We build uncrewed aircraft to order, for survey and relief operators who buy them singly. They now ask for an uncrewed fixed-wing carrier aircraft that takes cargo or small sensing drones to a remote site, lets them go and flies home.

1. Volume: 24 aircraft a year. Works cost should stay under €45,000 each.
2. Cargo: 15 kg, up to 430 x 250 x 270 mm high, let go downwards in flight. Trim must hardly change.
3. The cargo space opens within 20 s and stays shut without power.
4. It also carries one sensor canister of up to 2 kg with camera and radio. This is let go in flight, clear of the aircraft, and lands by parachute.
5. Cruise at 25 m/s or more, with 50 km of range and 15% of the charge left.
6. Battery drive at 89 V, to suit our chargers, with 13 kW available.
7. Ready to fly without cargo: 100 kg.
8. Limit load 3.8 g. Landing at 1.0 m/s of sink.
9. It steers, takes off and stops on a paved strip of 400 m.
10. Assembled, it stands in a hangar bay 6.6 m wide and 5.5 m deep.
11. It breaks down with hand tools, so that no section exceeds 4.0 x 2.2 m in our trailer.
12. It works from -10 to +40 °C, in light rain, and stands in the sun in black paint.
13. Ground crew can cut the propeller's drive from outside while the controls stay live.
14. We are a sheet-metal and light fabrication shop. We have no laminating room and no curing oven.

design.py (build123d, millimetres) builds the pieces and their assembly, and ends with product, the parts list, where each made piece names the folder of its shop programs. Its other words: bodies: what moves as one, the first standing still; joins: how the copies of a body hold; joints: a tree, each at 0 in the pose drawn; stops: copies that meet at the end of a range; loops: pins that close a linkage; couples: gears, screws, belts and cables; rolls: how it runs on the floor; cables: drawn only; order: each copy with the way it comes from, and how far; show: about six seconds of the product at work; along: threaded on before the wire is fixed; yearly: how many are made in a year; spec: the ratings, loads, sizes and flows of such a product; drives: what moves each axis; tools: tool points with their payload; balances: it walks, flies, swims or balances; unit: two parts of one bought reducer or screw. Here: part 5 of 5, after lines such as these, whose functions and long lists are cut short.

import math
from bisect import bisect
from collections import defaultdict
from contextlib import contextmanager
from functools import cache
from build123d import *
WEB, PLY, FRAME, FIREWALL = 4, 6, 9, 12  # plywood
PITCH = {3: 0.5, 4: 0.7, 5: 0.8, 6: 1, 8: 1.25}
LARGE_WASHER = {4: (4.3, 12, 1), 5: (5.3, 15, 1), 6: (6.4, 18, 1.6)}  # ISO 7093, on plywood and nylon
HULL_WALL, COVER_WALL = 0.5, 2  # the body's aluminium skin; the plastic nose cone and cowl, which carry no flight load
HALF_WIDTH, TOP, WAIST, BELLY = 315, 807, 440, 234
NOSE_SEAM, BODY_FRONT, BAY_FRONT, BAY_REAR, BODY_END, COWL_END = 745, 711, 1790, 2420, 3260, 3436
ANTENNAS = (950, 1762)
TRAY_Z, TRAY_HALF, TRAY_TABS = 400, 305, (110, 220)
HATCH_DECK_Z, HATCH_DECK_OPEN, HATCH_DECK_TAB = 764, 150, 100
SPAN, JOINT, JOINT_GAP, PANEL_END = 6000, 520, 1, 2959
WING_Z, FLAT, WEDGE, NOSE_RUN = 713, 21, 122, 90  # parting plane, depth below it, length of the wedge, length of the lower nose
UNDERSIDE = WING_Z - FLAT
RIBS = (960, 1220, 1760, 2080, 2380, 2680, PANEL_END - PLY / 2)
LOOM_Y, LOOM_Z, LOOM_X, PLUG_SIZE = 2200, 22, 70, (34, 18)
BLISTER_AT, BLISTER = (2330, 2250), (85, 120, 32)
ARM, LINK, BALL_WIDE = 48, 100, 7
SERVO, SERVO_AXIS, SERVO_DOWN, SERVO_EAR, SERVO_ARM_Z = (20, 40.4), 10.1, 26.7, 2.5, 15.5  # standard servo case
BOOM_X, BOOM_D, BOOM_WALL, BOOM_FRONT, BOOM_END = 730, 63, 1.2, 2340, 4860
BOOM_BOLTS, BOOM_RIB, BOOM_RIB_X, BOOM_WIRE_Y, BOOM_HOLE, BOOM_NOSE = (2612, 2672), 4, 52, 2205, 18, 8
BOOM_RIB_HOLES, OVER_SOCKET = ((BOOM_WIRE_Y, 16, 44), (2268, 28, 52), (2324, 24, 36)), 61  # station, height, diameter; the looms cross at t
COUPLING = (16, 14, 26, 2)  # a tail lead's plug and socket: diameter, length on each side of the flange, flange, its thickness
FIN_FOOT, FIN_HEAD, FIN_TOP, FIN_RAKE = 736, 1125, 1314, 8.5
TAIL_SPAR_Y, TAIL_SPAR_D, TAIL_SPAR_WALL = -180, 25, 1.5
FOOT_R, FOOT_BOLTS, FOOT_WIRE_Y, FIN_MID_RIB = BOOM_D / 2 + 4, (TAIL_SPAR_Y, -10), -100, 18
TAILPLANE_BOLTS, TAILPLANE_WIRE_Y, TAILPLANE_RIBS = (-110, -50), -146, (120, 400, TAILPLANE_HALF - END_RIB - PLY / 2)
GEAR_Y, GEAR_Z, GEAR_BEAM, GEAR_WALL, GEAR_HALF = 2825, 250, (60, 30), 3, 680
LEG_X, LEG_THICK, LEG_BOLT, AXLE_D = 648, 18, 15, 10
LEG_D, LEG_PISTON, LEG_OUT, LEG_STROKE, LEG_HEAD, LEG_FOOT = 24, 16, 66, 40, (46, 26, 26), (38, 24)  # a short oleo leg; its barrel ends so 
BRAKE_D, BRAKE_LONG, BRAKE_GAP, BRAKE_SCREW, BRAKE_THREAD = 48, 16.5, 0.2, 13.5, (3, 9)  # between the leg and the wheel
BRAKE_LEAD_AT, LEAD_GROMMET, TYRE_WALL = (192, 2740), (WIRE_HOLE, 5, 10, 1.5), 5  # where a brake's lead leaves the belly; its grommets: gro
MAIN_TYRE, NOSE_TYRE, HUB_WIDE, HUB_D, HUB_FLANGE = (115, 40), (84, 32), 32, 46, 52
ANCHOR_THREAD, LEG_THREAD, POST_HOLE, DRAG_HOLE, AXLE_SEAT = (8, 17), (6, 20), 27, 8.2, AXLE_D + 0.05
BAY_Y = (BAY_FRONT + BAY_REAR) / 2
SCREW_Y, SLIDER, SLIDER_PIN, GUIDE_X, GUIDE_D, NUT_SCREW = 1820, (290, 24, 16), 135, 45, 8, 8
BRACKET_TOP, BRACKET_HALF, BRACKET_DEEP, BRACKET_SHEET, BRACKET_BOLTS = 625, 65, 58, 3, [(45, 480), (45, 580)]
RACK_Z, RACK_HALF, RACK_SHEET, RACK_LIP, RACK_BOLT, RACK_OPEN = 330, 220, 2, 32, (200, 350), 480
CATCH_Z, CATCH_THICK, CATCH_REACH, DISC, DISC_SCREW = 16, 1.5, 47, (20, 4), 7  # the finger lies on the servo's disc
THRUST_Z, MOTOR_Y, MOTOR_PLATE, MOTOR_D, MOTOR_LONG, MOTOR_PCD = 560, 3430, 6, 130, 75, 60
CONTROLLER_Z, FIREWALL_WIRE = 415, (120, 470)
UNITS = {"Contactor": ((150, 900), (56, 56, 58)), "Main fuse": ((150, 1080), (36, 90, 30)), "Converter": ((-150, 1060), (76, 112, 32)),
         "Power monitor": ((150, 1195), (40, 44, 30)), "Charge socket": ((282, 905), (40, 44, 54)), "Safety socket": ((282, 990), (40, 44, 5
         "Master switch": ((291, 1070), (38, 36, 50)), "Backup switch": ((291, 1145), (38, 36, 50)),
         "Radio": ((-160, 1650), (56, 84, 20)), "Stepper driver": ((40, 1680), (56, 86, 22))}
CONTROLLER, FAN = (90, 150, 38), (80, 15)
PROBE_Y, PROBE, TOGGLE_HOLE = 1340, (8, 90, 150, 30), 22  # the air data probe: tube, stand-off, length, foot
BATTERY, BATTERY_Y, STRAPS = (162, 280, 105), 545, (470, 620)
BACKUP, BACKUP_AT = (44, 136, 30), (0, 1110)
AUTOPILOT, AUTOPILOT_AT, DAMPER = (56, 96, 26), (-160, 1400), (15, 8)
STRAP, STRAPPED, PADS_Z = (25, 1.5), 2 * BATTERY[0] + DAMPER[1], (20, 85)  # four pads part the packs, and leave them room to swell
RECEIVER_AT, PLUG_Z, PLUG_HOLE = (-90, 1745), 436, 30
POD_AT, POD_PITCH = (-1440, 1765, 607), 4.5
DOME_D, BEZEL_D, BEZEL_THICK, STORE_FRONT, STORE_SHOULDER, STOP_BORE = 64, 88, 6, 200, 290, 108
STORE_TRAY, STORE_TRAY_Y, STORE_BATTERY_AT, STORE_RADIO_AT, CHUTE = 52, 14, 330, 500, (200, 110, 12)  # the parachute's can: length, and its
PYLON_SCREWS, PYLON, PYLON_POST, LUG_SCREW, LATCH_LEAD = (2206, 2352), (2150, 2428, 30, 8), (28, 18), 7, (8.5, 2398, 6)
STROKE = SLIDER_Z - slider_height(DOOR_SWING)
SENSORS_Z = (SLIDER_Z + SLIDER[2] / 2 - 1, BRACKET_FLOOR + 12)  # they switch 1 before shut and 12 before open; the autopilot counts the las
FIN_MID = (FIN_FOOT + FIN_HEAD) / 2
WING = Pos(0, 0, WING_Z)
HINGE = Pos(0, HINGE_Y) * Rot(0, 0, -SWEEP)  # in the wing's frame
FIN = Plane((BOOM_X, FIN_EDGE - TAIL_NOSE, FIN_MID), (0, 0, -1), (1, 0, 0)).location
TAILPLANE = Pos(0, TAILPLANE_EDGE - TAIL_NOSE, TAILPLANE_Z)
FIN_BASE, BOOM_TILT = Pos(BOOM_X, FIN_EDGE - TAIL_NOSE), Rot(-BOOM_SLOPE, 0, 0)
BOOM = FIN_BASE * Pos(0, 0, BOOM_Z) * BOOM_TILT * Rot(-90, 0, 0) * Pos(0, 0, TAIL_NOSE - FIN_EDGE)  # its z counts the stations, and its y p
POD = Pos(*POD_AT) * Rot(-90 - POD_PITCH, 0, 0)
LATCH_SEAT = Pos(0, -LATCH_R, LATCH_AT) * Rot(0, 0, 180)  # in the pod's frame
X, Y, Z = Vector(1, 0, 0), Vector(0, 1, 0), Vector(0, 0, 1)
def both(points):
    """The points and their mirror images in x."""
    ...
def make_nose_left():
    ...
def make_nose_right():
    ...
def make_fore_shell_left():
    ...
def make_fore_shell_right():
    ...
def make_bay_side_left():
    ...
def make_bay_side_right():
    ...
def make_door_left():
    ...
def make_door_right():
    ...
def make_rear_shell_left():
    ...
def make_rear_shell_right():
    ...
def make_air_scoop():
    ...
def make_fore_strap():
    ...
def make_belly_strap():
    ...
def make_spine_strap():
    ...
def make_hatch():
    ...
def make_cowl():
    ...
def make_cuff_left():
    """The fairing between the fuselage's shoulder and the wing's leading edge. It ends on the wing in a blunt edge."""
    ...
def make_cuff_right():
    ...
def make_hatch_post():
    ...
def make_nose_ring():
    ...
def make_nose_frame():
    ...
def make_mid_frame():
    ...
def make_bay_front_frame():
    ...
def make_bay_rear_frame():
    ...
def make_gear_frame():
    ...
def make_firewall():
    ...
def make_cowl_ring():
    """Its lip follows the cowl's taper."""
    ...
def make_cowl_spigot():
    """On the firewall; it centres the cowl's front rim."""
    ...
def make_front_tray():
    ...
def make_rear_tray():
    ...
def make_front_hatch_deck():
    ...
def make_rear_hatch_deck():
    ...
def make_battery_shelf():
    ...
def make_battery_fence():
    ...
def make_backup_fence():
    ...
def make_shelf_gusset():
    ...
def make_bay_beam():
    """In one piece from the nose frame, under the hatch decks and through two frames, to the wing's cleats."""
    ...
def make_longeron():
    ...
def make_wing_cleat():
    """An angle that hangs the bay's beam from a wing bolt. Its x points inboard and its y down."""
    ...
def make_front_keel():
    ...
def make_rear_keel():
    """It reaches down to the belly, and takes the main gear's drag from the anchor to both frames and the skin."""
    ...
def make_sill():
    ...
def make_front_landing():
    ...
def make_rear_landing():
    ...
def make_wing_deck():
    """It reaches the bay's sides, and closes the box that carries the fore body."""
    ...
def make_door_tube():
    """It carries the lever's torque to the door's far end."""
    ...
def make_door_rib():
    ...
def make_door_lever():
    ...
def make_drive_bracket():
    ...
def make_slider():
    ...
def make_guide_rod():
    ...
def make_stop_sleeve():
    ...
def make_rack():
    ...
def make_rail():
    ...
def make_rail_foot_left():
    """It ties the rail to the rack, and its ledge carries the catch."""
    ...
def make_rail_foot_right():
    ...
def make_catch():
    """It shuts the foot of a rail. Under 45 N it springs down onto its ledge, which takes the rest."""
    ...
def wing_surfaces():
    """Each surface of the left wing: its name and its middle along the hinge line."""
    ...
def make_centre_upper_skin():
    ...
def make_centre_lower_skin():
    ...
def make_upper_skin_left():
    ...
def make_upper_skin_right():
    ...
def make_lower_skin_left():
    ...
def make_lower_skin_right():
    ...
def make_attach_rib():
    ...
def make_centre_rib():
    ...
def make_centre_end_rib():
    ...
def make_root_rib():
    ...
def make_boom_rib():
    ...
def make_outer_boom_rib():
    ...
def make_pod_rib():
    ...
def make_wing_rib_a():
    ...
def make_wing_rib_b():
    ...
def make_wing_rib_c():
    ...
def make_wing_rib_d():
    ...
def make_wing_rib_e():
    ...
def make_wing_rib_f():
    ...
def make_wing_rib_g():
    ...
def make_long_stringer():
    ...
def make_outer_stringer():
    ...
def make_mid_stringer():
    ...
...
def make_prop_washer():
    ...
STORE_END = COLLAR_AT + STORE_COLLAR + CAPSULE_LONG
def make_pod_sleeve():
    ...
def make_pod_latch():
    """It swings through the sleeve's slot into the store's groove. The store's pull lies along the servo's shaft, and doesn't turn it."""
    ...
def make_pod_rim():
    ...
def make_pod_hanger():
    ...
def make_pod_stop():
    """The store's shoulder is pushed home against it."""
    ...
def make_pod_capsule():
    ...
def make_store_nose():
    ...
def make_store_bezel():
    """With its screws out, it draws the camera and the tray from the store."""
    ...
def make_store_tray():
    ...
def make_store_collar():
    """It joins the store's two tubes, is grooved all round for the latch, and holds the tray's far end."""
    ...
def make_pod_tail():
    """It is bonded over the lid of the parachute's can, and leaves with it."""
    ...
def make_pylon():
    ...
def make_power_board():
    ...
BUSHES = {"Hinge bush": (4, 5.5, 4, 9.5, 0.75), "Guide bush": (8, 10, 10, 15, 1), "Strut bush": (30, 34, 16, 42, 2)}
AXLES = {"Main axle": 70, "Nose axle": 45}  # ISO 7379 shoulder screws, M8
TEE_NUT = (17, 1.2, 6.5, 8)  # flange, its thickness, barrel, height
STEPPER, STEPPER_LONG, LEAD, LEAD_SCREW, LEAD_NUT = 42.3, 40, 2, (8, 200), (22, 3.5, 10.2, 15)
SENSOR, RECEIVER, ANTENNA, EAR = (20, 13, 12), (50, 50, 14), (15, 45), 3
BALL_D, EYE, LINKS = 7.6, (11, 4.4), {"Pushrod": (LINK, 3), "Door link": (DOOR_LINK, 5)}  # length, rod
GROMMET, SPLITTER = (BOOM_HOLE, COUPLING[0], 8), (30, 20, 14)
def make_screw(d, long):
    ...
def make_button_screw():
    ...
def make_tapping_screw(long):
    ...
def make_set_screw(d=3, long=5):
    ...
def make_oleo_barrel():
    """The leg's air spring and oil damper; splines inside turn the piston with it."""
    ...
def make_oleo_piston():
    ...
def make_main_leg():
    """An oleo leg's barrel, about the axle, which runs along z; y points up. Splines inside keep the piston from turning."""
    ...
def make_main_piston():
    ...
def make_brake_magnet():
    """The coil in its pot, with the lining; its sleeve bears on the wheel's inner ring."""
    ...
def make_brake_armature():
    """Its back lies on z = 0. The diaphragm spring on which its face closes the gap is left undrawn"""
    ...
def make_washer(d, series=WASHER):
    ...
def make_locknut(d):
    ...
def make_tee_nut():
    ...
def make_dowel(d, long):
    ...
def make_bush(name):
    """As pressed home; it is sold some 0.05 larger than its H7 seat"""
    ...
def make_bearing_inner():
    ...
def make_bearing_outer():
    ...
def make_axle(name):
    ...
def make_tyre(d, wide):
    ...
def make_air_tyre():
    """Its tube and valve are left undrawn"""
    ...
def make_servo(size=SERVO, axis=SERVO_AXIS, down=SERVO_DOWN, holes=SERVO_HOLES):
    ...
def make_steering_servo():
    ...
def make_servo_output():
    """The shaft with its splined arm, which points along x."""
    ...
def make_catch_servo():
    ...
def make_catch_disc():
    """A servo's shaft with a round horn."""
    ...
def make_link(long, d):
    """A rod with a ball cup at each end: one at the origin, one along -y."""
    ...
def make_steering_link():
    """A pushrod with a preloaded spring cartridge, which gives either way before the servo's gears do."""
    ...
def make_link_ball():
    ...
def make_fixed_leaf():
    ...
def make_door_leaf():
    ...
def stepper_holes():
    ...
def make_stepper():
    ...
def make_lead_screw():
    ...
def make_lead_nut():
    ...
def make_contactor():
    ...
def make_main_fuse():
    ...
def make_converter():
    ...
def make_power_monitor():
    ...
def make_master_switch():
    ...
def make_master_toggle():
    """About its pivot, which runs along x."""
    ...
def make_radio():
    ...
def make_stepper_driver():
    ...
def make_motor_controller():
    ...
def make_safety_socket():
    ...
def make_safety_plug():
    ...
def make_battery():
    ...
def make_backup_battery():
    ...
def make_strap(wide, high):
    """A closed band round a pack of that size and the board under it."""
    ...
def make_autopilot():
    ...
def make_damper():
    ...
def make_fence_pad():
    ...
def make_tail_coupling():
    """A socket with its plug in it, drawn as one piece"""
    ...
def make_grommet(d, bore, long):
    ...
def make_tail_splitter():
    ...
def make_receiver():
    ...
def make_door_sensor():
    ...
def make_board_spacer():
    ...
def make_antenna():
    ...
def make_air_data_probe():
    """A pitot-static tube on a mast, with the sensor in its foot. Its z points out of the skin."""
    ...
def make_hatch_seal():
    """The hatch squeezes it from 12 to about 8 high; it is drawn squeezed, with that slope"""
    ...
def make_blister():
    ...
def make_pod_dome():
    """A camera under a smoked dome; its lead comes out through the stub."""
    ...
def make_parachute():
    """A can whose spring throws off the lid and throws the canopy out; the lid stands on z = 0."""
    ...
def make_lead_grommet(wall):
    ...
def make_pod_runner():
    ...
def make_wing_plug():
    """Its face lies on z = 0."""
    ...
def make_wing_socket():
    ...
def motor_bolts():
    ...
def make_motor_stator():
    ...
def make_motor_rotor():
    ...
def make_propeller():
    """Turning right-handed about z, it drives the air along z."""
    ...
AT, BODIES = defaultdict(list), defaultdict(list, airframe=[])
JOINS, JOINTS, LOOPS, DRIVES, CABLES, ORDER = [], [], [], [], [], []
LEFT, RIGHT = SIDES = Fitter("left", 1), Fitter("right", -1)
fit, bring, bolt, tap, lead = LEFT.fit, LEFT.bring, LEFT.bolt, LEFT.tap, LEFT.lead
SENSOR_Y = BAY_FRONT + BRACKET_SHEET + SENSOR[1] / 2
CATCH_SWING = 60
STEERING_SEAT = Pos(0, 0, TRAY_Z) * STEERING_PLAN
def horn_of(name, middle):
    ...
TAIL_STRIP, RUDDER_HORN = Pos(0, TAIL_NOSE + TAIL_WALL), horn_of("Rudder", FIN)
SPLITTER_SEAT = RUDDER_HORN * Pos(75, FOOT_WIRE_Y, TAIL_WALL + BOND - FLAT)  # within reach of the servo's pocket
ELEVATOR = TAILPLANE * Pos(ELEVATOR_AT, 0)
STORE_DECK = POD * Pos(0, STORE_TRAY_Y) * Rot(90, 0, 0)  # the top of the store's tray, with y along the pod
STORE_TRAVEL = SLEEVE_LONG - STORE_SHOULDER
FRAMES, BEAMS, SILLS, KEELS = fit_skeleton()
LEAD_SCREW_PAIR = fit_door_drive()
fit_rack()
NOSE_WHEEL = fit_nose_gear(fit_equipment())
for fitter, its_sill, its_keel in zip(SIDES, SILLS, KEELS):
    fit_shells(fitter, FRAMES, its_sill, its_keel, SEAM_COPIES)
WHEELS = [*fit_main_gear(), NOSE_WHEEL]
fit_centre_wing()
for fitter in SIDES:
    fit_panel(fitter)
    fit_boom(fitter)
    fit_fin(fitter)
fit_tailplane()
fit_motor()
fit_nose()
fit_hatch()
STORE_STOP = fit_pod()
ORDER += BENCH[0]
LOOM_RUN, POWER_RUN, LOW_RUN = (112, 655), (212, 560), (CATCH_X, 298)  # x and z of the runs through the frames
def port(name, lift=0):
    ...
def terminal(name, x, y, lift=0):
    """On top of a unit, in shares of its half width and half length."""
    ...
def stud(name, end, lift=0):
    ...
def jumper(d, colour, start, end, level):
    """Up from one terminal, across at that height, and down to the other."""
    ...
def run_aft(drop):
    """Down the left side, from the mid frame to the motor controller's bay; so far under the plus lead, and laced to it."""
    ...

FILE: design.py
def wire_power():
    back, high, top, aft = BATTERY_Y + BATTERY[1] / 2, TRAY_Z + 70, TRAY_Z + BATTERY[2], BODY_END + CONTROLLER[2] / 2
    z, wx = POWER_RUN[1], FIREWALL_WIRE[0]
    jumper(9, "black", (40, back - 25, top), (-40, back - 25, top), top + 40)
    socket = terminal("Safety socket", -0.3, -0.5)
    lead(9, "red", (140, back, high), (140, back + 60, high), (socket.X, socket.Y - 90, z - 20), (socket.X, socket.Y, z - 20), socket)
    jumper(9, "red", terminal("Safety socket", -0.3, 0.5), stud("Main fuse", 1), 510)
    jumper(9, "red", stud("Main fuse", -1), stud("Contactor", 1), 520)
    jumper(9, "red", stud("Contactor", -1), stud("Power monitor", -1), z)
    live = stud("Power monitor", 1)
    for colour, drop, start, end in (("red", 0, [live, (live.X, live.Y, z)], -30),
                                     ("black", 10, [(-140, back, high), (-140, 830, high), (live.X + 10, 830, z - 10), (live.X + 10, live.Y, z - 10)], 10)):
        lead(9, colour, *start, *run_aft(drop)[:-1], (wx + 10 - drop, aft, FIREWALL_WIRE[1] + 12 - drop), (wx + 10 - drop, aft, CONTROLLER_Z + end), (CONTROLLER[1] / 2, aft, CONTROLLER_Z + end))
    for u in (-11, 0, 11):
        lead(8, "black", (u, aft, CONTROLLER_Z + CONTROLLER[0] / 2), (u, aft, THRUST_Z - 56), (u, MOTOR_Y, THRUST_Z - 56))
    for d, colour, u, level, end in ((4, "red", 110, 495, terminal("Master switch", -0.5, -0.5)), (4, "black", -110, high, terminal("Converter", -0.4, -0.8)),
                                     (6, "red", 125, 485, terminal("Charge socket", -0.4, -0.6)), (6, "black", -125, 495, terminal("Charge socket", -0.4, 0)),
                                     (3, "grey", 95, 480, terminal("Charge socket", -0.4, 0.6)), (3, "grey", 80, 490, terminal("Power monitor", -0.8, 0)),
                                     (3, "grey", -80, 490, terminal("Power monitor", -0.8, 0.5))):
        lead(d, colour, (u, back, level), (u, back + 130, level), (end.X, end.Y, level), end)
    jumper(4, "red", terminal("Master switch", -0.5, 0.5), terminal("Converter", 0.4, -0.8), 480)
    jumper(8, "black", terminal("Converter", 0, 0.8), port("converter"), 470)
    jumper(8, "black", (BACKUP_AT[0] + 10, BACKUP_AT[1] + 50, TRAY_Z + BACKUP[2]), terminal("Backup switch", -0.5, -0.5), 485)
    jumper(8, "black", terminal("Backup switch", -0.5, 0.5), port("backup"), 500)


def wire_avionics():
    pilot = Vector(*AUTOPILOT_AT, TRAY_Z + DAMPER[1] + AUTOPILOT[2])
    jumper(6, "grey", pilot, port("autopilot"), 480)
    jumper(3, "grey", pilot + Y * 15, port("auxiliary"), 470)
    jumper(4, "grey", terminal("Radio", 0, -0.7), port("radio"), 500)
    jumper(5, "grey", terminal("Stepper driver", 0, -0.7), port("stepper"), 490)
    jumper(4, "grey", terminal("Contactor", -0.8, 0), port("contactor"), 490)
    jumper(3, "grey", terminal("Contactor", 0.8, 0), terminal("Safety socket", -0.8, 0), 475)  # takes the coil's supply through the plug's pilot contact
    jumper(4, "grey", (STEERING_SEAT * Pos(0, 25, 10)).position, port("steering"), 455)
    jumper(3, "grey", terminal("Power monitor", -0.8, -0.5), pilot - Y * 30, 515)
    lead(3, "grey", (HALF_WIDTH - 12, PROBE_Y, WAIST), (HALF_WIDTH - 60, PROBE_Y, WAIST), (HALF_WIDTH - 120, PROBE_Y, 525), pilot + Vector(0, -15, 90), pilot - Y * 15)
    gps = Vector(RECEIVER_AT[0], RECEIVER_AT[1] - RECEIVER[1] / 2, HATCH_DECK_Z + RECEIVER[2] / 2)
    lead(3, "black", gps, gps - Y * 40, (gps.X, gps.Y - 40, 600), pilot + Vector(0, 30, 60), pilot + Y * 30)
    lead(3, "black", (RECEIVER_AT[0] + RECEIVER[0] / 2, ANTENNAS[1], gps.Z), (0, ANTENNAS[1], gps.Z), (0, ANTENNAS[1], TOP - 12))
    lead(3, "black", terminal("Radio", -0.5, 0.2), terminal("Radio", -0.5, 0.2, 120), (0, ANTENNAS[0], 700), (0, ANTENNAS[0], TOP - 12))
    for name, drop, x in (("controller", 19, 60), ("fan", 23, 45)):
        *run, (_, aft, z) = run_aft(drop)[1:]
        lead(3, "grey", port(name), port(name, 110), (POWER_RUN[0], 1700, POWER_RUN[1] - drop), *run, (FIREWALL_WIRE[0] - 8, aft + drop, z), (x + 30, aft + drop, z + 15), (x, aft + drop, z + 15),
             (x, aft + 10, CONTROLLER_Z + CONTROLLER[0] / 2))
    side, z = (STEPPER / 2, SCREW_Y, BRACKET_TOP + 15), BRACKET_TOP + 15
    end = terminal("Stepper driver", 0.6, 0.7)
    lead(4, "grey", side, (92, SCREW_Y, z), (92, 1750, z), (end.X, end.Y, z), end)
    for k, z in enumerate(SENSORS_Z):
        end = terminal("Stepper driver", -0.6 * k, 0.7)
        lead(3, "grey", (-SENSOR[0] / 2, SENSOR_Y, z), (-92, SENSOR_Y, z), (-92, 1750, z), (end.X, end.Y, z), end)


def servo_lead(horn):
    """The last two corners of a servo's lead."""
    return [horn * Pos(-SERVO_ARM_Z - 20, y - LINK - SERVO_AXIS) for y in (-34, 0)]


def wire_wing(side):
    def from_board(name, lift):
        return [side.vector(port(side.named(name), z)) for z in (0, lift)]

    loom, (x, z) = WING_Z + LOOM_Z, LOOM_RUN
    side.lead(8, "black", *from_board("* wing", 120), (x, 1720, z), (x, 2080, z), (LOOM_X, 2140, z), (LOOM_X, LOOM_Y, z), (LOOM_X, LOOM_Y, loom), (JOINT - FRAME - 10, LOOM_Y, loom))
    radio, y = side.vector(terminal("Radio", side.hand / 2, 0.7)), LOOM_Y - 7
    side.lead(3, "black", radio, radio + Z * 110, (x - 8, 1720, z), (x - 8, 2075, z), (LOOM_X - 8, 2145, z), (LOOM_X, y, z), (LOOM_X, y, loom), (JOINT - FRAME - 10, y, loom))
    x, z = LOW_RUN
    rise = from_board("* catch", 35)
    side.lead(4, "grey", *rise, (rise[1].X, 1550, rise[1].Z), (rise[1].X, 1550, z), (x, 1740, z), (x, 1950, z), (x, 2030, RACK_Z - 16), (x, BAY_Y - SERVO[1] + SERVO_AXIS, RACK_Z - 16))
    socket = JOINT + JOINT_GAP + FRAME + 10
    flap, aileron = (horn_of(name, WING * HINGE * Pos(at, 0)) for name, at in wing_surfaces())

    def over_boom(y):
        return [(socket, y, loom), (socket + 40, y, loom), *((BOOM_X + way * (BOOM_RIB_X + 25), y, WING_Z + OVER_SOCKET) for way in (-1, 1))]

    side.lead(4, "grey", *over_boom(LOOM_Y + 14), (RIBS[0] - 30, LOOM_Y + 12, loom), (RIBS[0] + 30, LOOM_Y + 12, loom), *servo_lead(flap))
    x, y, level = -POD_AT[0] - LATCH_LEAD[0], LATCH_LEAD[1], WING_Z + 5
    latch = [(RIBS[1] + 30, LOOM_Y, level), (x - 40, y, level), (x, y, level), (x, y, (POD * LATCH_SEAT * Pos(0, SERVO[1] - SERVO_AXIS, -20)).position.Z)]
    for y, d, colour, ends in ((-9, 4, "grey", [(RIBS[2] - 30, LOOM_Y - 15, WING_Z), (RIBS[4] + 30, LOOM_Y - 4, WING_Z), *servo_lead(aileron)]),
                               (-14, 3, "black", [(RIBS[2] - 30, LOOM_Y - 22, WING_Z), (BLISTER_AT[0], LOOM_Y - 14, WING_Z), (*BLISTER_AT, WING_Z), (*BLISTER_AT, UNDERSIDE)]),
                               *[(-4, 4, "grey", latch)] * (side is RIGHT)):
        side.lead(d, colour, *over_boom(LOOM_Y + y), (RIBS[0] - 30, LOOM_Y + 1.6 * y, WING_Z), *ends)
    foot, up = FIN_BASE.position.Y, -145
    rudder, elevator = servo_lead(horn_of("Rudder", FIN)), servo_lead(horn_of("Elevator", ELEVATOR))
    head = TAILPLANE * Pos(BOOM_X, TAILPLANE_WIRE_Y)
    inlet, half, plug, level = SPLITTER_SEAT * Pos(SPLITTER[0] / 2, 0, SPLITTER[2] / 2), COUPLING[1], BOOM_FRONT - BOOM_NOSE, WING_Z + OVER_SOCKET + 6
    entry, fin, end = (BOOM * Pos(0, 0, BOOM_WIRE_Y)).position, Vector(BOOM_X, foot + FOOT_WIRE_Y, FIN_FOOT + PLY), head * Pos(-FLAT - half, 0)
    side.lead(5, "grey", (socket, entry.Y, loom), (socket + 40, entry.Y, loom), (BOOM_X - BOOM_RIB_X - 25, entry.Y, level), (BOOM_X, entry.Y, level), entry, BOOM * Pos(0, 0, plug - half))
    inside = ((0, 0, plug + half), (0, 0, plug + 60), (20, -10, plug + 160), (20, -10, foot + TAIL_SPAR_Y + 15), (0, 0, fin.Y - 35), (0, 0, fin.Y))
    side.lead(5, "grey", *(BOOM * Pos(*p) for p in inside), fin - Z * half)
    side.lead(5, "grey", fin + Z * half, (BOOM_X, fin.Y, FIN_MID - FIN_MID_RIB - 10), inlet * Pos(16, 0), inlet)
    side.lead(4, "grey", end * Pos(-half, 0), head * Pos(-150, 0), *elevator)
    for hand, ends in ((1, rudder), (-1, [(BOOM_X, foot + up + 8, FIN_HEAD - 15), (BOOM_X, head.position.Y, FIN_HEAD + 25), head, end * Pos(half, 0)])):
        outlet = inlet * Pos(-SPLITTER[0], 5 * hand)
        side.lead(4, "grey", outlet, outlet * Pos(-16, 0), RUDDER_HORN * Pos(30, FOOT_WIRE_Y - 25 + 5 * hand, 3 - 3 * hand), RUDDER_HORN * Pos(5, up, 5 - 5 * hand), *ends)


def wire_brake(side):
    """Under the rack, out through the belly, along inside the gear beam and down behind the leg, where a loop takes up the stroke."""
    (x, y), z, axle, behind = BRAKE_LEAD_AT, LOW_RUN[1] - 6, MAIN_TYRE[0] / 2, GEAR_Y + LEG_D / 2 + 7
    start, rise = (side.vector(port("brakes", lift) + X * 2 * side.hand) for lift in (0, 35))
    magnet = LEG_X + LEG_THICK / 2 + 4
    side.lead(3, "black", start, rise, (rise.X, 1545, rise.Z), (rise.X, 1545, z), (x, 1740, z), (x, y, z), (x, y, GEAR_Z), (x, GEAR_Y, GEAR_Z), (GEAR_HALF + 9, GEAR_Y, GEAR_Z),
              (GEAR_HALF + 9, GEAR_Y, GEAR_Z - 35), (LEG_X + 6, behind, GEAR_Z - 65), (LEG_X + 6, behind, axle + 85), (magnet, behind + 30, axle + 40), (magnet, behind + 30, axle),
              (magnet, GEAR_Y + BRAKE_D / 2, axle), to="* leg")


def wire_store():
    (wide, long, high), axis = UNITS["Radio"][1], STORE_TRAY_Y
    front, rear = STORE_RADIO_AT - long / 2, STORE_RADIO_AT + long / 2
    for colour, x in (("red", -15), ("black", -8)):
        lead(3, colour, *(STORE_DECK * Pos(x, y, high / 2) for y in (STORE_BATTERY_AT + BACKUP[1] / 2, front)), on="store")
    for corners in (((0, STORE_FRONT, axis), (0, STORE_FRONT + 20, axis), (wide / 2, STORE_FRONT + 45, axis), (wide / 2, front - 45, axis), (15, front - 20, axis), (15, front, axis)),
                    ((0, rear, axis), (0, STORE_END + 0.5 - CHUTE[0], axis))):
        lead(3, "grey", *(STORE_DECK * Pos(*p) for p in corners), on="store")


wire_power()
wire_avionics()
wire_store()
for fitter in SIDES:
    wire_wing(fitter)
    wire_brake(fitter)


def copies(name, piece):
    return [place * piece for place in AT[name]]


if __name__ == "__main__":
    assembly = Compound(children=[
        *copies("Nose frame", make_nose_frame()),  # Nose frame
        *copies("Strut post", make_strut_post()),  # Strut post
        *copies("Strut block", make_strut_block()),  # Strut block
        *copies("Strut bush", make_bush("Strut bush")),  # Strut bush

        *copies("Shelf gusset", make_shelf_gusset()),  # Shelf gusset
        *copies("Battery shelf", make_battery_shelf()),  # Battery shelf
        *copies("Battery fence", make_battery_fence()),  # Battery fence
        *copies("Fence pad", make_fence_pad()),  # Fence pad
        *copies("Front tray", make_front_tray()),  # Front tray
        *copies("Front hatch deck", make_front_hatch_deck()),  # Front hatch deck
        *copies("Mid frame", make_mid_frame()),  # Mid frame
        *copies("Rear tray", make_rear_tray()),  # Rear tray
        *copies("Rear hatch deck", make_rear_hatch_deck()),  # Rear hatch deck
        *copies("Bay front frame", make_bay_front_frame()),  # Bay front frame
        *copies("Bay beam", make_bay_beam()),  # Bay beam
        *copies("Sill", make_sill()),  # Sill
        *copies("Longeron", make_longeron()),  # Longeron
        *copies("Fore strap", make_fore_strap()),  # Fore strap
        *copies("Belly strap", make_belly_strap()),  # Belly strap
        *copies("Spine strap", make_spine_strap()),  # Spine strap
        *copies("Bay rear frame", make_bay_rear_frame()),  # Bay rear frame
        *copies("Front keel", make_front_keel()),  # Front keel
        *copies("Gear frame", make_gear_frame()),  # Gear frame
        *copies("Rear keel", make_rear_keel()),  # Rear keel
        *copies("Firewall", make_firewall()),  # Firewall
        *copies("Tee nut", make_tee_nut()),  # Tee nut
        *copies("Gear anchor", make_gear_anchor()),  # Gear anchor
        *copies("Backing plate", make_backing_plate()),  # Backing plate
        *copies("Drag plate", make_drag_plate()),  # Drag plate
        *copies("Drive bracket", make_drive_bracket()),  # Drive bracket
        *copies("Door sensor", make_door_sensor()),  # Door sensor
        *copies("Slider", make_slider()),  # Slider
        *copies("Guide bush", make_bush("Guide bush")),  # Guide bush
        *copies("Guide rod", make_guide_rod()),  # Guide rod
        *copies("Stop sleeve", make_stop_sleeve()),  # Stop sleeve
        *copies("Stepper", make_stepper()),  # Stepper
        *copies("Lead screw", make_lead_screw()),  # Lead screw
        *copies("Lead nut", make_lead_nut()),  # Lead nut
        *copies("Rack", make_rack()),  # Rack
        *copies("Catch servo", make_catch_servo()),  # Catch servo
        *copies("Catch disc", make_catch_disc()),  # Catch disc
        *copies("Catch", make_catch()),  # Catch
        *copies("Rail foot left", make_rail_foot_left()),  # Rail foot left
        *copies("Rail foot right", make_rail_foot_right()),  # Rail foot right
        *copies("Rail", make_rail()),  # Rail
        *copies("Wing cleat", make_wing_cleat()),  # Wing cleat
        *copies("Wing deck", make_wing_deck()),  # Wing deck
        *copies("Contactor", make_contactor()),  # Contactor
        *copies("Main fuse", make_main_fuse()),  # Main fuse
        *copies("Converter", make_converter()),  # Converter
        *copies("Safety socket", make_safety_socket()),  # Safety socket
        *copies("Master switch", make_master_switch()),  # Master switch
        *copies("Master toggle", make_master_toggle()),  # Master toggle
        *copies("Backup switch", make_master_switch()),  # Backup switch
        *copies("Backup toggle", make_master_toggle()),  # Backup toggle
        *copies("Power monitor", make_power_monitor()),  # Power monitor
        *copies("Charge socket", make_safety_socket()),  # Charge socket
        *copies("Charge cap", make_safety_plug()),  # Charge cap
        *copies("Radio", make_radio()),  # Radio
        *copies("Stepper driver", make_stepper_driver()),  # Stepper driver
        *copies("Backup fence", make_backup_fence()),  # Backup fence
        *copies("Backup battery", make_backup_battery()),  # Backup battery
        *copies("Backup strap", make_strap(BACKUP[0], BACKUP[2])),  # Backup strap
        *copies("Damper", make_damper()),  # Damper
        *copies("Autopilot", make_autopilot()),  # Autopilot
        *copies("Satellite receiver", make_receiver()),  # Satellite receiver
        *copies("Board spacer", make_board_spacer()),  # Board spacer
        *copies("Power board", make_power_board()),  # Power board
        *copies("Motor controller", make_motor_controller()),  # Motor controller
        *copies("Motor standoff", make_motor_standoff()),  # Motor standoff
        *copies("Servo", make_servo()),  # Servo
        *copies("Servo output", make_servo_output()),  # Servo output
        *copies("Nose strut", make_nose_strut()),  # Nose strut
        *copies("Fork crown", make_fork_crown()),  # Fork crown
        *copies("Fork leg", make_fork_leg()),  # Fork leg
        *copies("Thrust collar", make_thrust_collar()),  # Thrust collar
        *copies("Wheel hub", make_wheel_hub()),  # Wheel hub
        *copies("Wheel spacer", make_wheel_spacer()),  # Wheel spacer
        *copies("Bearing outer ring", make_bearing_outer()),  # Bearing outer ring
        *copies("Bearing inner ring", make_bearing_inner()),  # Bearing inner ring
        *copies("Nose tyre", make_tyre(*NOSE_TYRE)),  # Nose tyre
        *copies("Fork spacer", make_fork_spacer()),  # Fork spacer
        *copies("Nose axle", make_axle("Nose axle")),  # Nose axle
        *copies("Steering arm", make_steering_arm()),  # Steering arm
        *copies("Oleo barrel", make_oleo_barrel()),  # Oleo barrel
        *copies("Oleo piston", make_oleo_piston()),  # Oleo piston
        *copies("Steering servo", make_steering_servo()),  # Steering servo
        *copies("Steering output", make_servo_output()),  # Steering output
        *copies("Steering link", make_steering_link()),  # Steering link
        *copies("Steering link ball", make_link_ball()),  # Steering link ball
        *copies("Steering screw", make_set_screw(6, 10)),  # Steering screw
        *copies("Cross pin", make_dowel(CROSS_PIN, 20)),  # Cross pin
        *copies("Pushrod", make_link(*LINKS["Pushrod"])),  # Pushrod
        *copies("Pushrod ball", make_link_ball()),  # Pushrod ball
        *copies("Fore shell left", make_fore_shell_left()),  # Fore shell left
        *copies("Rear shell left", make_rear_shell_left()),  # Rear shell left
        *copies("Fixed leaf", make_fixed_leaf()),  # Fixed leaf
        *copies("Door leaf", make_door_leaf()),  # Door leaf
        *copies("Door left", make_door_left()),  # Door left
        *copies("Door lever", make_door_lever()),  # Door lever
        *copies("Door rib", make_door_rib()),  # Door rib
        *copies("Door tube", make_door_tube()),  # Door tube
        *copies("Door link", make_link(*LINKS["Door link"])),  # Door link
        *copies("Door link ball", make_link_ball()),  # Door link ball
        *copies("Front landing", make_front_landing()),  # Front landing
        *copies("Rear landing", make_rear_landing()),  # Rear landing
        *copies("Bay side left", make_bay_side_left()),  # Bay side left
        *copies("Fore shell right", make_fore_shell_right()),  # Fore shell right
        *copies("Rear shell right", make_rear_shell_right()),  # Rear shell right
        *copies("Door right", make_door_right()),  # Door right
        *copies("Bay side right", make_bay_side_right()),  # Bay side right
        *copies("Gear beam", make_gear_beam()),  # Gear beam
        *copies("Post sleeve", make_post_sleeve()),  # Post sleeve
        *copies("Leg sleeve", make_leg_sleeve()),  # Leg sleeve
        *copies("Main leg", make_main_leg()),  # Main leg
        *copies("Main piston", make_main_piston()),  # Main piston
        *copies("Brake magnet", make_brake_magnet()),  # Brake magnet
        *copies("Brake armature", make_brake_armature()),  # Brake armature
        *copies("Main tyre", make_air_tyre()),  # Main tyre
        *copies("Lead grommet", make_lead_grommet(2 * HULL_WALL)),  # Lead grommet
        *copies("Beam grommet", make_lead_grommet(GEAR_WALL)),  # Beam grommet
        *copies("Main axle", make_axle("Main axle")),  # Main axle
        *copies("Fairing nose left", make_fairing_nose_left()),  # Fairing nose left
        *copies("Fairing tail left", make_fairing_tail_left()),  # Fairing tail left
        *copies("Fairing nose right", make_fairing_nose_right()),  # Fairing nose right
        *copies("Fairing tail right", make_fairing_tail_right()),  # Fairing tail right
        *copies("Gear post", make_gear_post()),  # Gear post
        *copies("Joiner", make_joiner()),  # Joiner
        *copies("Rear joiner", make_rear_joiner()),  # Rear joiner
        *copies("Joiner nose", make_joiner_nose()),  # Joiner nose
        *copies("Rear joiner nose", make_rear_joiner_nose()),  # Rear joiner nose
        *copies("Centre rear spar", make_centre_rear_spar()),  # Centre rear spar
        *copies("Long stringer", make_long_stringer()),  # Long stringer
        *copies("Outer stringer", make_outer_stringer()),  # Outer stringer
        *copies("Mid stringer", make_mid_stringer()),  # Mid stringer
        *copies("Short stringer", make_short_stringer()),  # Short stringer
        *copies("Edge rib", make_edge_rib()),  # Edge rib
        *copies("Centre nose strip", make_centre_nose_strip()),  # Centre nose strip
        *copies("Wing nose strip", make_wing_nose_strip()),  # Wing nose strip
        *copies("Fin nose strip", make_fin_nose_strip()),  # Fin nose strip
        *copies("Tailplane nose strip", make_tailplane_nose_strip()),  # Tailplane nose strip
        *copies("Attach rib", make_attach_rib()),  # Attach rib
        *copies("Centre rib", make_centre_rib()),  # Centre rib
        *copies("Centre end rib", make_centre_end_rib()),  # Centre end rib
        *copies("Wing plug", make_wing_plug()),  # Wing plug
        *copies("Centre lower skin", make_centre_lower_skin()),  # Centre lower skin
        *copies("Centre upper skin", make_centre_upper_skin()),  # Centre upper skin
        *copies("Cuff left", make_cuff_left()),  # Cuff left
        *copies("Cuff right", make_cuff_right()),  # Cuff right
        *copies("Spar", make_spar()),  # Spar
        *copies("Root rib", make_root_rib()),  # Root rib
        *copies("Boom rib", make_boom_rib()),  # Boom rib
        *copies("Outer boom rib", make_outer_boom_rib()),  # Outer boom rib
        *copies("Wing rib A", make_wing_rib_a()),  # Wing rib A
        *copies("Wing rib B", make_wing_rib_b()),  # Wing rib B
        *copies("Pod rib", make_pod_rib()),  # Pod rib
        *copies("Wing rib C", make_wing_rib_c()),  # Wing rib C
        *copies("Wing rib D", make_wing_rib_d()),  # Wing rib D
        *copies("Wing rib E", make_wing_rib_e()),  # Wing rib E
        *copies("Wing rib F", make_wing_rib_f()),  # Wing rib F
        *copies("Wing rib G", make_wing_rib_g()),  # Wing rib G
        *copies("Wing socket", make_wing_socket()),  # Wing socket
        *copies("Wing rear spar", make_wing_rear_spar()),  # Wing rear spar
        *copies("Root rear spar", make_root_rear_spar()),  # Root rear spar
        *copies("Tail coupling", make_tail_coupling()),  # Tail coupling
        *copies("Hinge tongue", make_hinge_tongue()),  # Hinge tongue
        *copies("Clamp tongue", make_clamp_tongue()),  # Clamp tongue
        *copies("Closing rib", make_closing_rib()),  # Closing rib
        *copies("Lower skin left", make_lower_skin_left()),  # Lower skin left
        *copies("Pocket doubler", make_pocket_doubler()),  # Pocket doubler
        *copies("Upper skin left", make_upper_skin_left()),  # Upper skin left
        *copies("Upper skin right", make_upper_skin_right()),  # Upper skin right
        *copies("Flap skin", make_flap_skin()),  # Flap skin
        *copies("Surface rib", make_surface_rib()),  # Surface rib
        *copies("Hinge bush", make_bush("Hinge bush")),  # Hinge bush
        *copies("Horn", make_horn()),  # Horn
        *copies("Wing horn", make_wing_horn()),  # Wing horn
        *copies("Aileron skin", make_aileron_skin()),  # Aileron skin
        *copies("Wing tip left", make_wing_tip_left()),  # Wing tip left
        *copies("Wing hinge rod", make_wing_hinge_rod()),  # Wing hinge rod
        *copies("Antenna blister", make_blister()),  # Antenna blister
        *copies("Servo hatch left", make_servo_hatch_left()),  # Servo hatch left
        *copies("Boom", make_boom()),  # Boom
        *copies("Boom socket", make_boom_socket()),  # Boom socket
        *copies("Boom yoke", make_boom_yoke()),  # Boom yoke
        *copies("Short grommet", make_grommet(*GROMMET)),  # Short grommet
        *copies("Boom nose", make_boom_nose()),  # Boom nose
        *copies("Fin foot", make_fin_foot()),  # Fin foot
        *copies("Fin spar", make_fin_spar()),  # Fin spar
        *copies("Tail rib", make_tail_rib()),  # Tail rib
        *copies("Fin rear spar", make_fin_rear_spar()),  # Fin rear spar
        *copies("Fin inner skin left", make_fin_inner_skin_left()),  # Fin inner skin left
        *copies("Tail splitter", make_tail_splitter()),  # Tail splitter
        *copies("Fin outer skin", make_fin_outer_skin()),  # Fin outer skin
        *copies("Fin head left", make_fin_head_left()),  # Fin head left
        *copies("Rudder skin", make_rudder_skin()),  # Rudder skin
        *copies("Rudder hinge rod", make_rudder_hinge_rod()),  # Rudder hinge rod
        *copies("Lower skin right", make_lower_skin_right()),  # Lower skin right
        *copies("Wing tip right", make_wing_tip_right()),  # Wing tip right
        *copies("Servo hatch right", make_servo_hatch_right()),  # Servo hatch right
        *copies("Fin inner skin right", make_fin_inner_skin_right()),  # Fin inner skin right
        *copies("Fin head right", make_fin_head_right()),  # Fin head right
        *copies("Tailplane spar", make_tailplane_spar()),  # Tailplane spar
        *copies("Tailplane rear spar", make_tailplane_rear_spar()),  # Tailplane rear spar
        *copies("Tailplane lower skin", make_tailplane_lower_skin()),  # Tailplane lower skin
        *copies("Tailplane upper skin", make_tailplane_upper_skin()),  # Tailplane upper skin
        *copies("Tailplane end rib", make_tailplane_end_rib()),  # Tailplane end rib
        *copies("Elevator skin", make_elevator_skin()),  # Elevator skin
        *copies("Elevator hinge rod", make_elevator_hinge_rod()),  # Elevator hinge rod
        *copies("Motor plate", make_motor_plate()),  # Motor plate
        *copies("Motor stator", make_motor_stator()),  # Motor stator
        *copies("Motor rotor", make_motor_rotor()),  # Motor rotor
        *copies("Cowl", make_cowl()),  # Cowl
        *copies("Cowl ring", make_cowl_ring()),  # Cowl ring
        *copies("Cowl spigot", make_cowl_spigot()),  # Cowl spigot
        *copies("Air scoop", make_air_scoop()),  # Air scoop
        *copies("Air data probe", make_air_data_probe()),  # Air data probe
        *copies("Hatch seal", make_hatch_seal()),  # Hatch seal
        *copies("Battery", make_battery()),  # Battery
        *copies("Battery strap", make_strap(STRAPPED, BATTERY[2])),  # Battery strap
        *copies("Nose ring", make_nose_ring()),  # Nose ring
        *copies("Nose left", make_nose_left()),  # Nose left
        *copies("Nose right", make_nose_right()),  # Nose right
        *copies("Hatch", make_hatch()),  # Hatch
        *copies("Hatch post", make_hatch_post()),  # Hatch post
        *copies("Antenna", make_antenna()),  # Antenna
        *copies("Pylon", make_pylon()),  # Pylon
        *copies("Pod capsule", make_pod_capsule()),  # Pod capsule
        *copies("Pod dome", make_pod_dome()),  # Pod dome
        *copies("Pod tail", make_pod_tail()),  # Pod tail
        *copies("Pod sleeve", make_pod_sleeve()),  # Pod sleeve
        *copies("Pod hanger", make_pod_hanger()),  # Pod hanger
        *copies("Pod rim", make_pod_rim()),  # Pod rim
        *copies("Pod stop", make_pod_stop()),  # Pod stop
        *copies("Pod runner", make_pod_runner()),  # Pod runner
        *copies("Pod latch", make_pod_latch()),  # Pod latch
        *copies("Store nose", make_store_nose()),  # Store nose
        *copies("Store bezel", make_store_bezel()),  # Store bezel
        *copies("Store collar", make_store_collar()),  # Store collar
        *copies("Store tray", make_store_tray()),  # Store tray
        *copies("Store battery", make_backup_battery()),  # Store battery
        *copies("Store radio", make_radio()),  # Store radio
        *copies("Parachute", make_parachute()),  # Parachute
        *copies("Propeller", make_propeller()),  # Propeller
        *copies("Prop washer", make_prop_washer()),  # Prop washer
        *copies("Safety plug", make_safety_plug()),  # Safety plug
        *copies("Button screw", make_button_screw()),  # Button screw
        *copies("Large washer M4", make_washer(4, LARGE_WASHER)),  # Large washer M4
        *copies("Large washer M5", make_washer(5, LARGE_WASHER)),  # Large washer M5
        *copies("Large washer M6", make_washer(6, LARGE_WASHER)),  # Large washer M6
        *copies("Locknut M3", make_locknut(3)),  # Locknut M3
        *copies("Locknut M4", make_locknut(4)),  # Locknut M4
        *copies("Locknut M5", make_locknut(5)),  # Locknut M5
        *copies("Locknut M6", make_locknut(6)),  # Locknut M6
        *copies("Locknut M8", make_locknut(8)),  # Locknut M8
        *copies("Screw M3x5", make_screw(3, 5)),  # Screw M3x5
        *copies("Screw M3x6", make_screw(3, 6)),  # Screw M3x6
        *copies("Screw M3x8", make_screw(3, 8)),  # Screw M3x8
        *copies("Screw M3x10", make_screw(3, 10)),  # Screw M3x10
        *copies("Screw M3x16", make_screw(3, 16)),  # Screw M3x16
        *copies("Screw M3x20", make_screw(3, 20)),  # Screw M3x20
        *copies("Screw M3x25", make_screw(3, 25)),  # Screw M3x25
        *copies("Screw M4x10", make_screw(4, 10)),  # Screw M4x10
        *copies("Screw M4x12", make_screw(4, 12)),  # Screw M4x12
        *copies("Screw M5x10", make_screw(5, 10)),  # Screw M5x10
        *copies("Screw M5x20", make_screw(5, 20)),  # Screw M5x20
        *copies("Screw M5x25", make_screw(5, 25)),  # Screw M5x25
        *copies("Screw M5x45", make_screw(5, 45)),  # Screw M5x45
        *copies("Screw M5x50", make_screw(5, 50)),  # Screw M5x50
        *copies("Screw M6x12", make_screw(6, 12)),  # Screw M6x12
        *copies("Screw M6x16", make_screw(6, 16)),  # Screw M6x16
        *copies("Screw M6x20", make_screw(6, 20)),  # Screw M6x20
        *copies("Screw M6x25", make_screw(6, 25)),  # Screw M6x25
        *copies("Screw M6x30", make_screw(6, 30)),  # Screw M6x30
        *copies("Screw M6x50", make_screw(6, 50)),  # Screw M6x50
        *copies("Screw M6x80", make_screw(6, 80)),  # Screw M6x80
        *copies("Screw M6x90", make_screw(6, 90)),  # Screw M6x90
        *copies("Screw M8x16", make_screw(8, 16)),  # Screw M8x16
        *copies("Screw M8x35", make_screw(8, 35)),  # Screw M8x35
        *copies("Screw M8x90", make_screw(8, 90)),  # Screw M8x90
        *copies("Set screw", make_set_screw()),  # Set screw
        *copies("Tapping screw 2.9x9.5", make_tapping_screw(9.5)),  # Tapping screw 2.9x9.5
        *copies("Tapping screw 2.9x13", make_tapping_screw(13)),  # Tapping screw 2.9x13
        *copies("Tapping screw 2.9x16", make_tapping_screw(16)),  # Tapping screw 2.9x16
        *copies("Tapping screw 2.9x19", make_tapping_screw(19)),  # Tapping screw 2.9x19
        *copies("Washer M4", make_washer(4)),  # Washer M4
        *copies("Washer M5", make_washer(5)),  # Washer M5
        *copies("Washer M6", make_washer(6)),  # Washer M6
        *copies("Washer M8", make_washer(8)),  # Washer M8
    ])

MADE = {  # material and finish: pieces
    ("aluminium 5052-H32", "black paint"): """Fore shell left, Fore shell right, Bay side left, Bay side right, Door left, Door right, Rear shell left, Rear shell right,
        Hatch, Centre upper skin, Centre lower skin, Upper skin left, Upper skin right, Lower skin left, Lower skin right, Flap skin, Aileron skin, Rudder skin,
        Elevator skin, Fin outer skin, Fin inner skin left, Fin inner skin right, Tailplane upper skin, Tailplane lower skin""",
    ("ABS", "black paint"): "Nose left, Nose right, Cowl",
    ("plywood", "birch plywood"): """Nose ring, Nose frame, Mid frame, Bay front frame, Bay rear frame, Gear frame, Firewall, Front tray, Rear tray, Front hatch deck,
        Rear hatch deck, Battery shelf, Battery fence, Backup fence, Shelf gusset, Bay beam, Front keel, Rear keel, Sill, Front landing, Rear landing, Wing deck, Door rib, Centre rib, Centre end rib, Root rib, Wing rib A,
        Wing rib B, Wing rib C, Wing rib D, Wing rib E, Wing rib F, Wing rib G, Wing rear spar, Pocket doubler, Tail rib, Fin rear spar, Tailplane rear spar, Cowl spigot,
        Centre rear spar, Root rear spar, Edge rib, Store tray""",
    ("spruce", "spruce"): "Centre nose strip, Wing nose strip, Fin nose strip, Tailplane nose strip",
    ("PA12", "black plastic"): """Cuff left, Cuff right, Hatch post, Rail foot left, Rail foot right, Wing tip left, Wing tip right, Servo hatch left, Servo hatch right, Boom nose,
        Fin foot, Fin head left, Fin head right, Fairing nose left, Fairing nose right, Fairing tail left, Fairing tail right, Pylon,
        Joiner nose, Rear joiner nose, Cowl ring, Air scoop""",
    ("PA12", "white plastic"): "Pod tail, Store collar",
    ("PA12", "dark grey plastic"): "Store nose, Store bezel",
    ("ABS", "white plastic"): "Pod capsule",
    ("PC", "clear"): "Pod sleeve",
    ("acrylic", "clear"): "Pod stop",
    ("aluminium 6061-T6", "aluminium"): """Attach rib, Boom rib, Outer boom rib, Boom yoke, Pod rib, Hinge tongue, Clamp tongue, Door lever, Door tube, Wing cleat, Longeron, Gear anchor, Backing plate, Drag plate,
        Strut post, Strut block, Steering arm, Slider, Stop sleeve, Rail, Motor plate,
        Thrust collar, Motor standoff, Prop washer, Wheel hub, Wheel spacer, Fork spacer, Post sleeve, Leg sleeve, Pod rim, Pod hanger, Fin spar, Tailplane spar""",
    ("aluminium 6061-T6", "black anodised aluminium"): "Closing rib, Surface rib, Horn, Wing horn, Tailplane end rib, Gear post",
    ("aluminium 7075-T6", "aluminium"): "Joiner, Rear joiner, Spar",
    ("aluminium 7075-T6", "black paint"): "Gear beam, Boom, Boom socket",
    ("alloy steel 42CrMo4", "zinc steel"): "Nose strut",
    ("structural steel S355", "zinc steel"): "Fork crown, Fork leg",
    ("stainless spring steel 301", "stainless steel"): "Catch, Pod latch",
    ("aluminium 5052-H32", "aluminium"): "Drive bracket, Rack, Fore strap, Belly strap, Spine strap, Long stringer, Outer stringer, Mid stringer, Short stringer",
    ("stainless steel 304", "stainless steel"): "Guide rod, Wing hinge rod, Rudder hinge rod, Elevator hinge rod",
    ("FR4", "green"): "Power board"}


def threads(d, places, start, end, male=False, pitch=None):
    return {"threads": [{"male": male, "d": d, "pitch": pitch or PITCH[d], "from": [x, y, start], "to": [x, y, end]} for x, y in places]}


def unit(bought, material, finish, grams, more={}):
    return {"bought": bought, "material": material, "finish": finish, "grams": grams, **more}


CENTRE = [(0, 0)]
SERVO_NAME = "sealed UAV servo 12 V 4 A, 5.9 N m, standard case, with a 48 mm arm"
CATCH_SERVO_NAME = "sealed UAV servo 12 V 4 A, 5.9 N m, standard case, with a 20 mm disc"
STEPPER_NAME = "NEMA 17 stepper motor 12 V 1.7 A with a lead screw Tr8 x 2 and its nut"
MOTOR_NAME = "brushless outrunner motor 130 x 75, 89 V, 13 kW"
SWITCH_NAME, BACKUP_SWITCH_NAME = (f"toggle switch and circuit breaker 125 V DC, {amperes} A, with a boot" for amperes in (10, 40))
STEERING_NAME = "sealed brushless UAV servo 12 V 7 A, 23.5 N m, large case, with a 48 mm arm"
STEERING_LINK_NAME = "sprung ball link pushrod M3, 100 between centres, gives at 250 N either way"
OLEO_NAME = "oleo-pneumatic leg with splined piston, barrel 30, stroke 90, 450 N at 30 and 2000 N at 90"
MAIN_OLEO_NAME = "oleo-pneumatic leg with splined piston and axle foot, barrel 24, stroke 40, 450 N at 0 and 2200 N at 40"
PIANO_NAME = "piano hinge 32 x 1, 600 long, aluminium, undrilled"
BOUGHT = {
    **{name: {"bought": "ISO4762 " + name.split()[1], "finish": "blackened steel"} for name in AT if name.startswith("Screw M")},
    **{name: {"bought": "TAPPING " + name.split()[2], "finish": "blackened steel"} for name in AT if name.startswith("Tapping")},
    **{name: {"bought": "ISO7089 " + name.split()[1], "finish": "blackened steel"} for name in AT if name.startswith("Washer")},
    **{f"Large washer M{d}": unit(f"wide washer M{d}, {outside} x {thick}, to ISO 7093", "mild steel", "zinc steel", round(outside**2 * thick / 185, 1))
       for d, (_, outside, thick) in LARGE_WASHER.items()},
    **{name: {"bought": "ISO10511 " + name.split()[1]} for name in AT if name.startswith("Locknut")},
    **{name: unit("flanged plain bush {} x {} x {}, flange {}, plastic".format(*size), "filled pa6 with solid lubricant", "dark grey plastic", grams)
       for (name, size), grams in zip(BUSHES.items(), (0.12, 0.55, 5.3))},
    **{name: unit(f"shoulder screw 10 x {long}, M8, ISO 7379, 12.9", "alloy steel 12.9", "blackened steel", 14 + 0.62 * long, threads(8, CENTRE, -long, -long - 13, True))
       for name, long in AXLES.items()},
    "Button screw": {"bought": "ISO7380 M4x20"},
    "Set screw": {"bought": "ISO4026 M3x5"},
    "Cross pin": {"bought": "ISO2338 5x20"},
    "Bearing inner ring": {"bought": "BEARING 6000"},
    "Bearing outer ring": {"bought": "BEARING 6000"},
    "Tee nut": unit("tee nut M5 x 8, four prongs, steel", "mild steel", "zinc steel", 2.7, threads(5, CENTRE, TEE_NUT[1] - TEE_NUT[3], TEE_NUT[1])),
    "Board spacer": unit("round spacer M3 x 8, bore 3.2, outside 6, nylon", "pa6", "natural white nylon", 0.185),
    "Main tyre": unit("pneumatic tyre 115 x 40 with its tube, four plies", "rubber", "black rubber", 150),
    "Main leg": unit(MAIN_OLEO_NAME, "aluminium", "black paint", 125, {"threads": [
        {"male": False, "d": LEG_THREAD[0], "pitch": PITCH[LEG_THREAD[0]], "from": [x, LEG_HIGH, 0], "to": [x, LEG_HIGH - LEG_THREAD[1], 0]} for x in (LEG_BOLT, -LEG_BOLT)]}),
    "Main piston": unit(MAIN_OLEO_NAME, "steel", "blackened steel", 200),
    "Brake magnet": unit("electromagnetic wheel brake's magnet 48, 12 V 10 W, 2.5 N m", "steel", "blackened steel", 135, threads(3, both([(BRAKE_SCREW, 0)]), 0, BRAKE_THREAD[1])),
    "Brake armature": unit("electromagnetic wheel brake's armature 48, on a diaphragm spring", "steel", "blackened steel", 42),
    "Nose tyre": unit("solid rubber tyre 84 x 32", "rubber", "black rubber", 115),
    "Servo": unit(SERVO_NAME, "aluminium", "black anodised aluminium", 84),
    "Servo output": unit(SERVO_NAME, "aluminium", "black anodised aluminium", 8),
    "Catch servo": unit(CATCH_SERVO_NAME, "aluminium", "black anodised aluminium", 84),
    "Catch disc": unit(CATCH_SERVO_NAME, "aluminium", "black anodised aluminium", 6, threads(3, both([(DISC_SCREW, 0)]), CATCH_Z, CATCH_Z - DISC[1])),
    **{name: unit(f"ball link pushrod M3, rod {d}, {long} between centres, adjustable", "stainless steel", "blackened steel", grams)
       for link, (long, d) in LINKS.items() for name, grams in ((link, round(long * d**2 / 150 + 2)), (link + " ball", 1.3))},
    "Fixed leaf": unit(PIANO_NAME, "aluminium", "black anodised aluminium", 43),
    "Door leaf": unit(PIANO_NAME, "aluminium", "black anodised aluminium", 33),
    "Stepper": unit(STEPPER_NAME, "laminated steel", "black paint", 274, threads(3, stepper_holes(), 0, -4.5)),
    "Lead screw": unit(STEPPER_NAME, "stainless steel 304", "rolled steel", 67),
    "Lead nut": unit(STEPPER_NAME, "brass", "brass", 14),
    "Door sensor": unit("inductive proximity switch 12 V, range 4 on all metals, block 20 x 13 x 12", "PBT", "blue plastic", 12),
    "Motor stator": unit(MOTOR_NAME, "laminated steel", "aluminium", 2300, threads(6, motor_bolts(), 0, 12)),
    "Motor rotor": unit(MOTOR_NAME, "aluminium", "black anodised aluminium", 1300, threads(5, prop_bolts(), MOTOR_LONG, MOTOR_LONG - 12)),
    "Propeller": unit("two-blade pusher propeller 32 x 20 inch", "beech", "beech", 300),
    "Motor controller": unit("reversing brushless motor controller 120 V 200 A, with precharge and a 12 V 3 W fan", "aluminium", "black anodised aluminium", 850),
    "Battery": unit("lithium battery pack 44.4 V 40 Ah, 150 A, with protection board, thermistor, CAN bus and sockets", "lithium cells", "blue plastic", 9000),
    "Backup battery": unit("lithium battery pack 11.1 V 5 Ah, with protection board and thermistor", "lithium cells", "blue plastic", 360),
    "Battery strap": unit("hook-and-loop strap 25 x 1000", "fabric", "black fabric", 30),
    "Backup strap": unit("hook-and-loop strap 25 x 250", "fabric", "black fabric", 7),
    "Contactor": unit("sealed contactor 200 A 120 V, coil 12 V with suppressor", "PA6", "black plastic", 330),
    "Main fuse": unit("fuse 200 A 125 V in its holder", "PA6", "black plastic", 120),
    "Converter": unit("DC-DC converter 120 V to 12 V 30 A, fused, with a reverse-blocking output", "aluminium", "aluminium", 420),
    "Safety socket": unit("safety plug socket 200 A, with a pilot contact that parts first", "PA6", "black plastic", 110),
    "Safety plug": unit("safety shorting plug 200 A, with a pilot contact that parts first", "PA6", "black plastic", 45),
    "Master switch": unit(SWITCH_NAME, "PA6", "black plastic", 70),
    "Master toggle": unit(SWITCH_NAME, "PA6", "black plastic", 5),
    "Backup switch": unit(BACKUP_SWITCH_NAME, "PA6", "black plastic", 70),
    "Backup toggle": unit(BACKUP_SWITCH_NAME, "PA6", "black plastic", 5),
    "Charge socket": unit("charging socket 125 V 60 A, fused, with data pins for the packs' protection boards", "PA6", "black plastic", 90),
    "Charge cap": unit("sealing cap for the charging socket", "PA6", "black plastic", 15),
    "Power monitor": unit("Hall-effect power monitor 120 V 200 A, CAN bus", "PA6", "black plastic", 70),
    "Air data probe": unit("pitot-static probe with air data sensor, 5 V, CAN bus, M6 stud", "aluminium", "aluminium", 65, threads(6, CENTRE, 0, -12, True)),
    "Fence pad": unit("self-adhesive EPDM foam pad 30 x 9 x 3", "foam", "black foam", 0.1),
    "Hatch seal": unit("self-adhesive EPDM foam strip 6 x 12", "foam", "black foam", 5),
    "Oleo barrel": unit(OLEO_NAME, "aluminium", "black anodised aluminium", 310),
    "Oleo piston": unit(OLEO_NAME, "steel", "chrome", 230),
    "Steering servo": unit(STEERING_NAME, "aluminium", "black anodised aluminium", 240),
    "Steering output": unit(STEERING_NAME, "aluminium", "black anodised aluminium", 8),
    "Steering link": unit(STEERING_LINK_NAME, "stainless steel", "blackened steel", 30),
    "Steering link ball": unit(STEERING_LINK_NAME, "stainless steel", "blackened steel", 1.3),
    "Steering screw": {"bought": "ISO4026 M6x10"},
    "Radio": unit("telemetry and control radio 12 V 10 W, three antenna sockets", "aluminium", "aluminium", 160),
    "Stepper driver": unit("stepper driver 12 V 2 A, which passes on two sensor inputs", "aluminium", "black paint", 120),
    "Autopilot": unit("autopilot with inertial unit and barometers, 12 V 4 W", "aluminium", "orange plastic", 130),
    "Damper": unit("self-adhesive damping pad 15 x 8", "silicone", "grey rubber", 1.6),
    "Satellite receiver": unit("satellite receiver with compass and antenna socket, 5 V, self-adhesive", "ABS", "black plastic", 45),
    "Antenna": unit("stub antenna 15 x 45, M6 stud", "ABS", "black plastic", 14, threads(6, CENTRE, 0, -12, True)),
    "Antenna blister": unit("low-profile antenna in a radome 120 x 85 x 32, bonded", "ASA", "black plastic", 90),
    "Short grommet": unit("grommet sleeve {} x {} x {}".format(*GROMMET), "rubber", "black rubber", 0.5),
    "Lead grommet": unit("cable grommet for a hole of {} in sheet to 1, bore {}".format(*LEAD_GROMMET), "rubber", "black rubber", 0.25),
    "Beam grommet": unit("cable grommet for a hole of {} in a wall of 3, bore {}".format(*LEAD_GROMMET), "rubber", "black rubber", 0.3),
    "Pod runner": unit("self-adhesive glide strip 8 x 1.5", "filled pa6 with solid lubricant", "white plastic", 6.5),
    "Pod dome": unit("survey camera under a smoked dome 64, 12 V 3 W, bonded", "PC", "black plastic", 110),
    "Store battery": unit("lithium battery pack 11.1 V 5 Ah, with protection board and thermistor", "lithium cells", "blue plastic", 360),
    "Store radio": unit("video and telemetry radio 12 V 6 W, with its own antenna, a barometer and a parachute output", "ABS", "black plastic", 110),
    "Parachute": unit("parachute 1.2 m in a sprung can with its lid, released by 12 V", "PA6", "orange plastic", 280),
    "Tail coupling": unit("keyed locking socket with its plug, 6 pins, 5 A a pin, body 16", "PA6", "black plastic", 8),
    "Tail splitter": unit("servo lead splitter, one keyed 4-pin socket to two of 3 pins, 10 A", "PA6", "black plastic", 9),
    "Wing plug": unit("blind-mate plug, 14 pins and one coaxial, 7.5 A a pin", "PA6", "black plastic", 22),
    "Wing socket": unit("blind-mate socket, 14 pins and one coaxial, 7.5 A a pin", "PA6", "black plastic", 18)}

SWINGS = {"left aileron": 20, "right aileron": -20, "left rudder": 25, "right rudder": -25, "steering": 30}

product = {
    "name": "Twin-boom carrier aircraft",
    "yearly": 24,
    "pieces": {**{name: {"folder": name.lower().replace(" ", "_"), "material": material, "finish": finish}
                  for (material, finish), names in MADE.items() for name in map(str.strip, names.split(","))}, **BOUGHT},
    "bodies": dict(BODIES),
    "joins": JOINS,
    "joints": JOINTS,
    "loops": LOOPS,
    "stops": [{"joint": "doors", "at": 0, "between": ["Guide bush-1", "Stop sleeve-1"]}, {"joint": "doors", "at": round(STROKE, 1), "between": ["Slider-1", "Drive bracket-1"]},
              STORE_STOP],
    "couples": [{"follows": "lead screw", "drive": "doors", "ratio": 360 / LEAD, "between": LEAD_SCREW_PAIR, "unit": True}],
    "rolls": {"along": [0, -1, 0], "wheels": WHEELS},
    "drives": DRIVES,
    "tools": [{"on": "Rack-1", "at": [0, BAY_Y, WAIST], "payload_kg": 15}],
    # It flies: stall at 19 m/s, cruise at 28 on about 5 kW. With 20 degrees of flap and full elevator the nose lifts at 24; it lands 5 degrees nose up
    # on three oleo legs, and stops with its wheel brakes and the reversed propeller.
    "balances": True,

    # 89 V (101 full), 150 A: two packs in series -> safety plug -> 200 A fuse -> contactor -> power monitor -> motor controller -> three phases to the motor, on 9 and 8 mm cables.
    #   Plus and minus are laced together down the left side, away from the compass. The charging socket has its own leads to the packs.
    #   Pulling the plug, whose pilot contact feeds the contactor's coil and parts first, or the remote stop, on which the autopilot drops that coil, cuts the motor; the servos stay live.
    # 12 V, 30 A: packs -> 10 A master switch -> converter, trimmed to 12.6 V; backup battery -> its own 40 A switch -> ideal diode on the power board. Ten fused rails leave it:
    #   each wing, 10 A, and each tail, 10 A: a loom to the wing plug (two pins a pole and rail), from there to the flap and aileron servos and, through the boom's couplings
    #     and a splitter in the fin, to the rudder and elevator servos, 4 A each at stall; the right wing's rail also feeds the pod latch's servo;
    #   both catch servos, 7.5 A; steering servo, 7.5 A; stepper driver, the controller's fan and both wheel brakes (0.85 A each, on one transistor), 5 A;
    #   autopilot, 3 A; radio, 3 A; contactor coil, 2 A.
    # Signals: the autopilot's loom carries each servo's pulse, throttle and reverse, the brakes' duty, step and direction, both door sensors, the backup's voltage and the radio's link.
    #   The stepper and the door sensors plug into the stepper driver; the catches stay shut until the lower sensor reports the doors open.
    #   Satellite receiver, air data probe and power monitor, which passes on the packs' cell voltages and temperatures, go to the autopilot.
    #   The front stub, and through the wing plugs both blisters, have coaxial leads to the radio; the rear stub has one to the satellite receiver.
    # The store has no lead to the aircraft: its own 11.1 V pack feeds its radio, and through that the camera and the parachute's release.
    "cables": CABLES,
    "order": ORDER,
    "show": [{"move": {**SWINGS, "propeller": 360, "left elevator": -40, "right elevator": -40}, "seconds": 1},
             {"move": {**{name: -angle for name, angle in SWINGS.items()}, "propeller": 1080, "left elevator": 10, "right elevator": 10}, "seconds": 1},
             {"move": {**dict.fromkeys(SWINGS, 0), "propeller": 2160, "left elevator": -15, "right elevator": -15, "left flap": 35, "right flap": 35}, "seconds": 1},
             {"move": {"roll": 800, "propeller": 3960, "doors": round(STROKE, 1)}, "seconds": 2},
             {"move": {"left catch": CATCH_SWING, "right catch": CATCH_SWING, "pod latch": CATCH_SWING, "propeller": 4680}, "seconds": 0.6},
             {"move": {"store": STORE_TRAVEL, "propeller": 5760}, "seconds": 1}],
    "spec": {"grams": 100000, "size": [SPAN, None, FIN_TOP], "volts": 89, "watts": 13000},
}
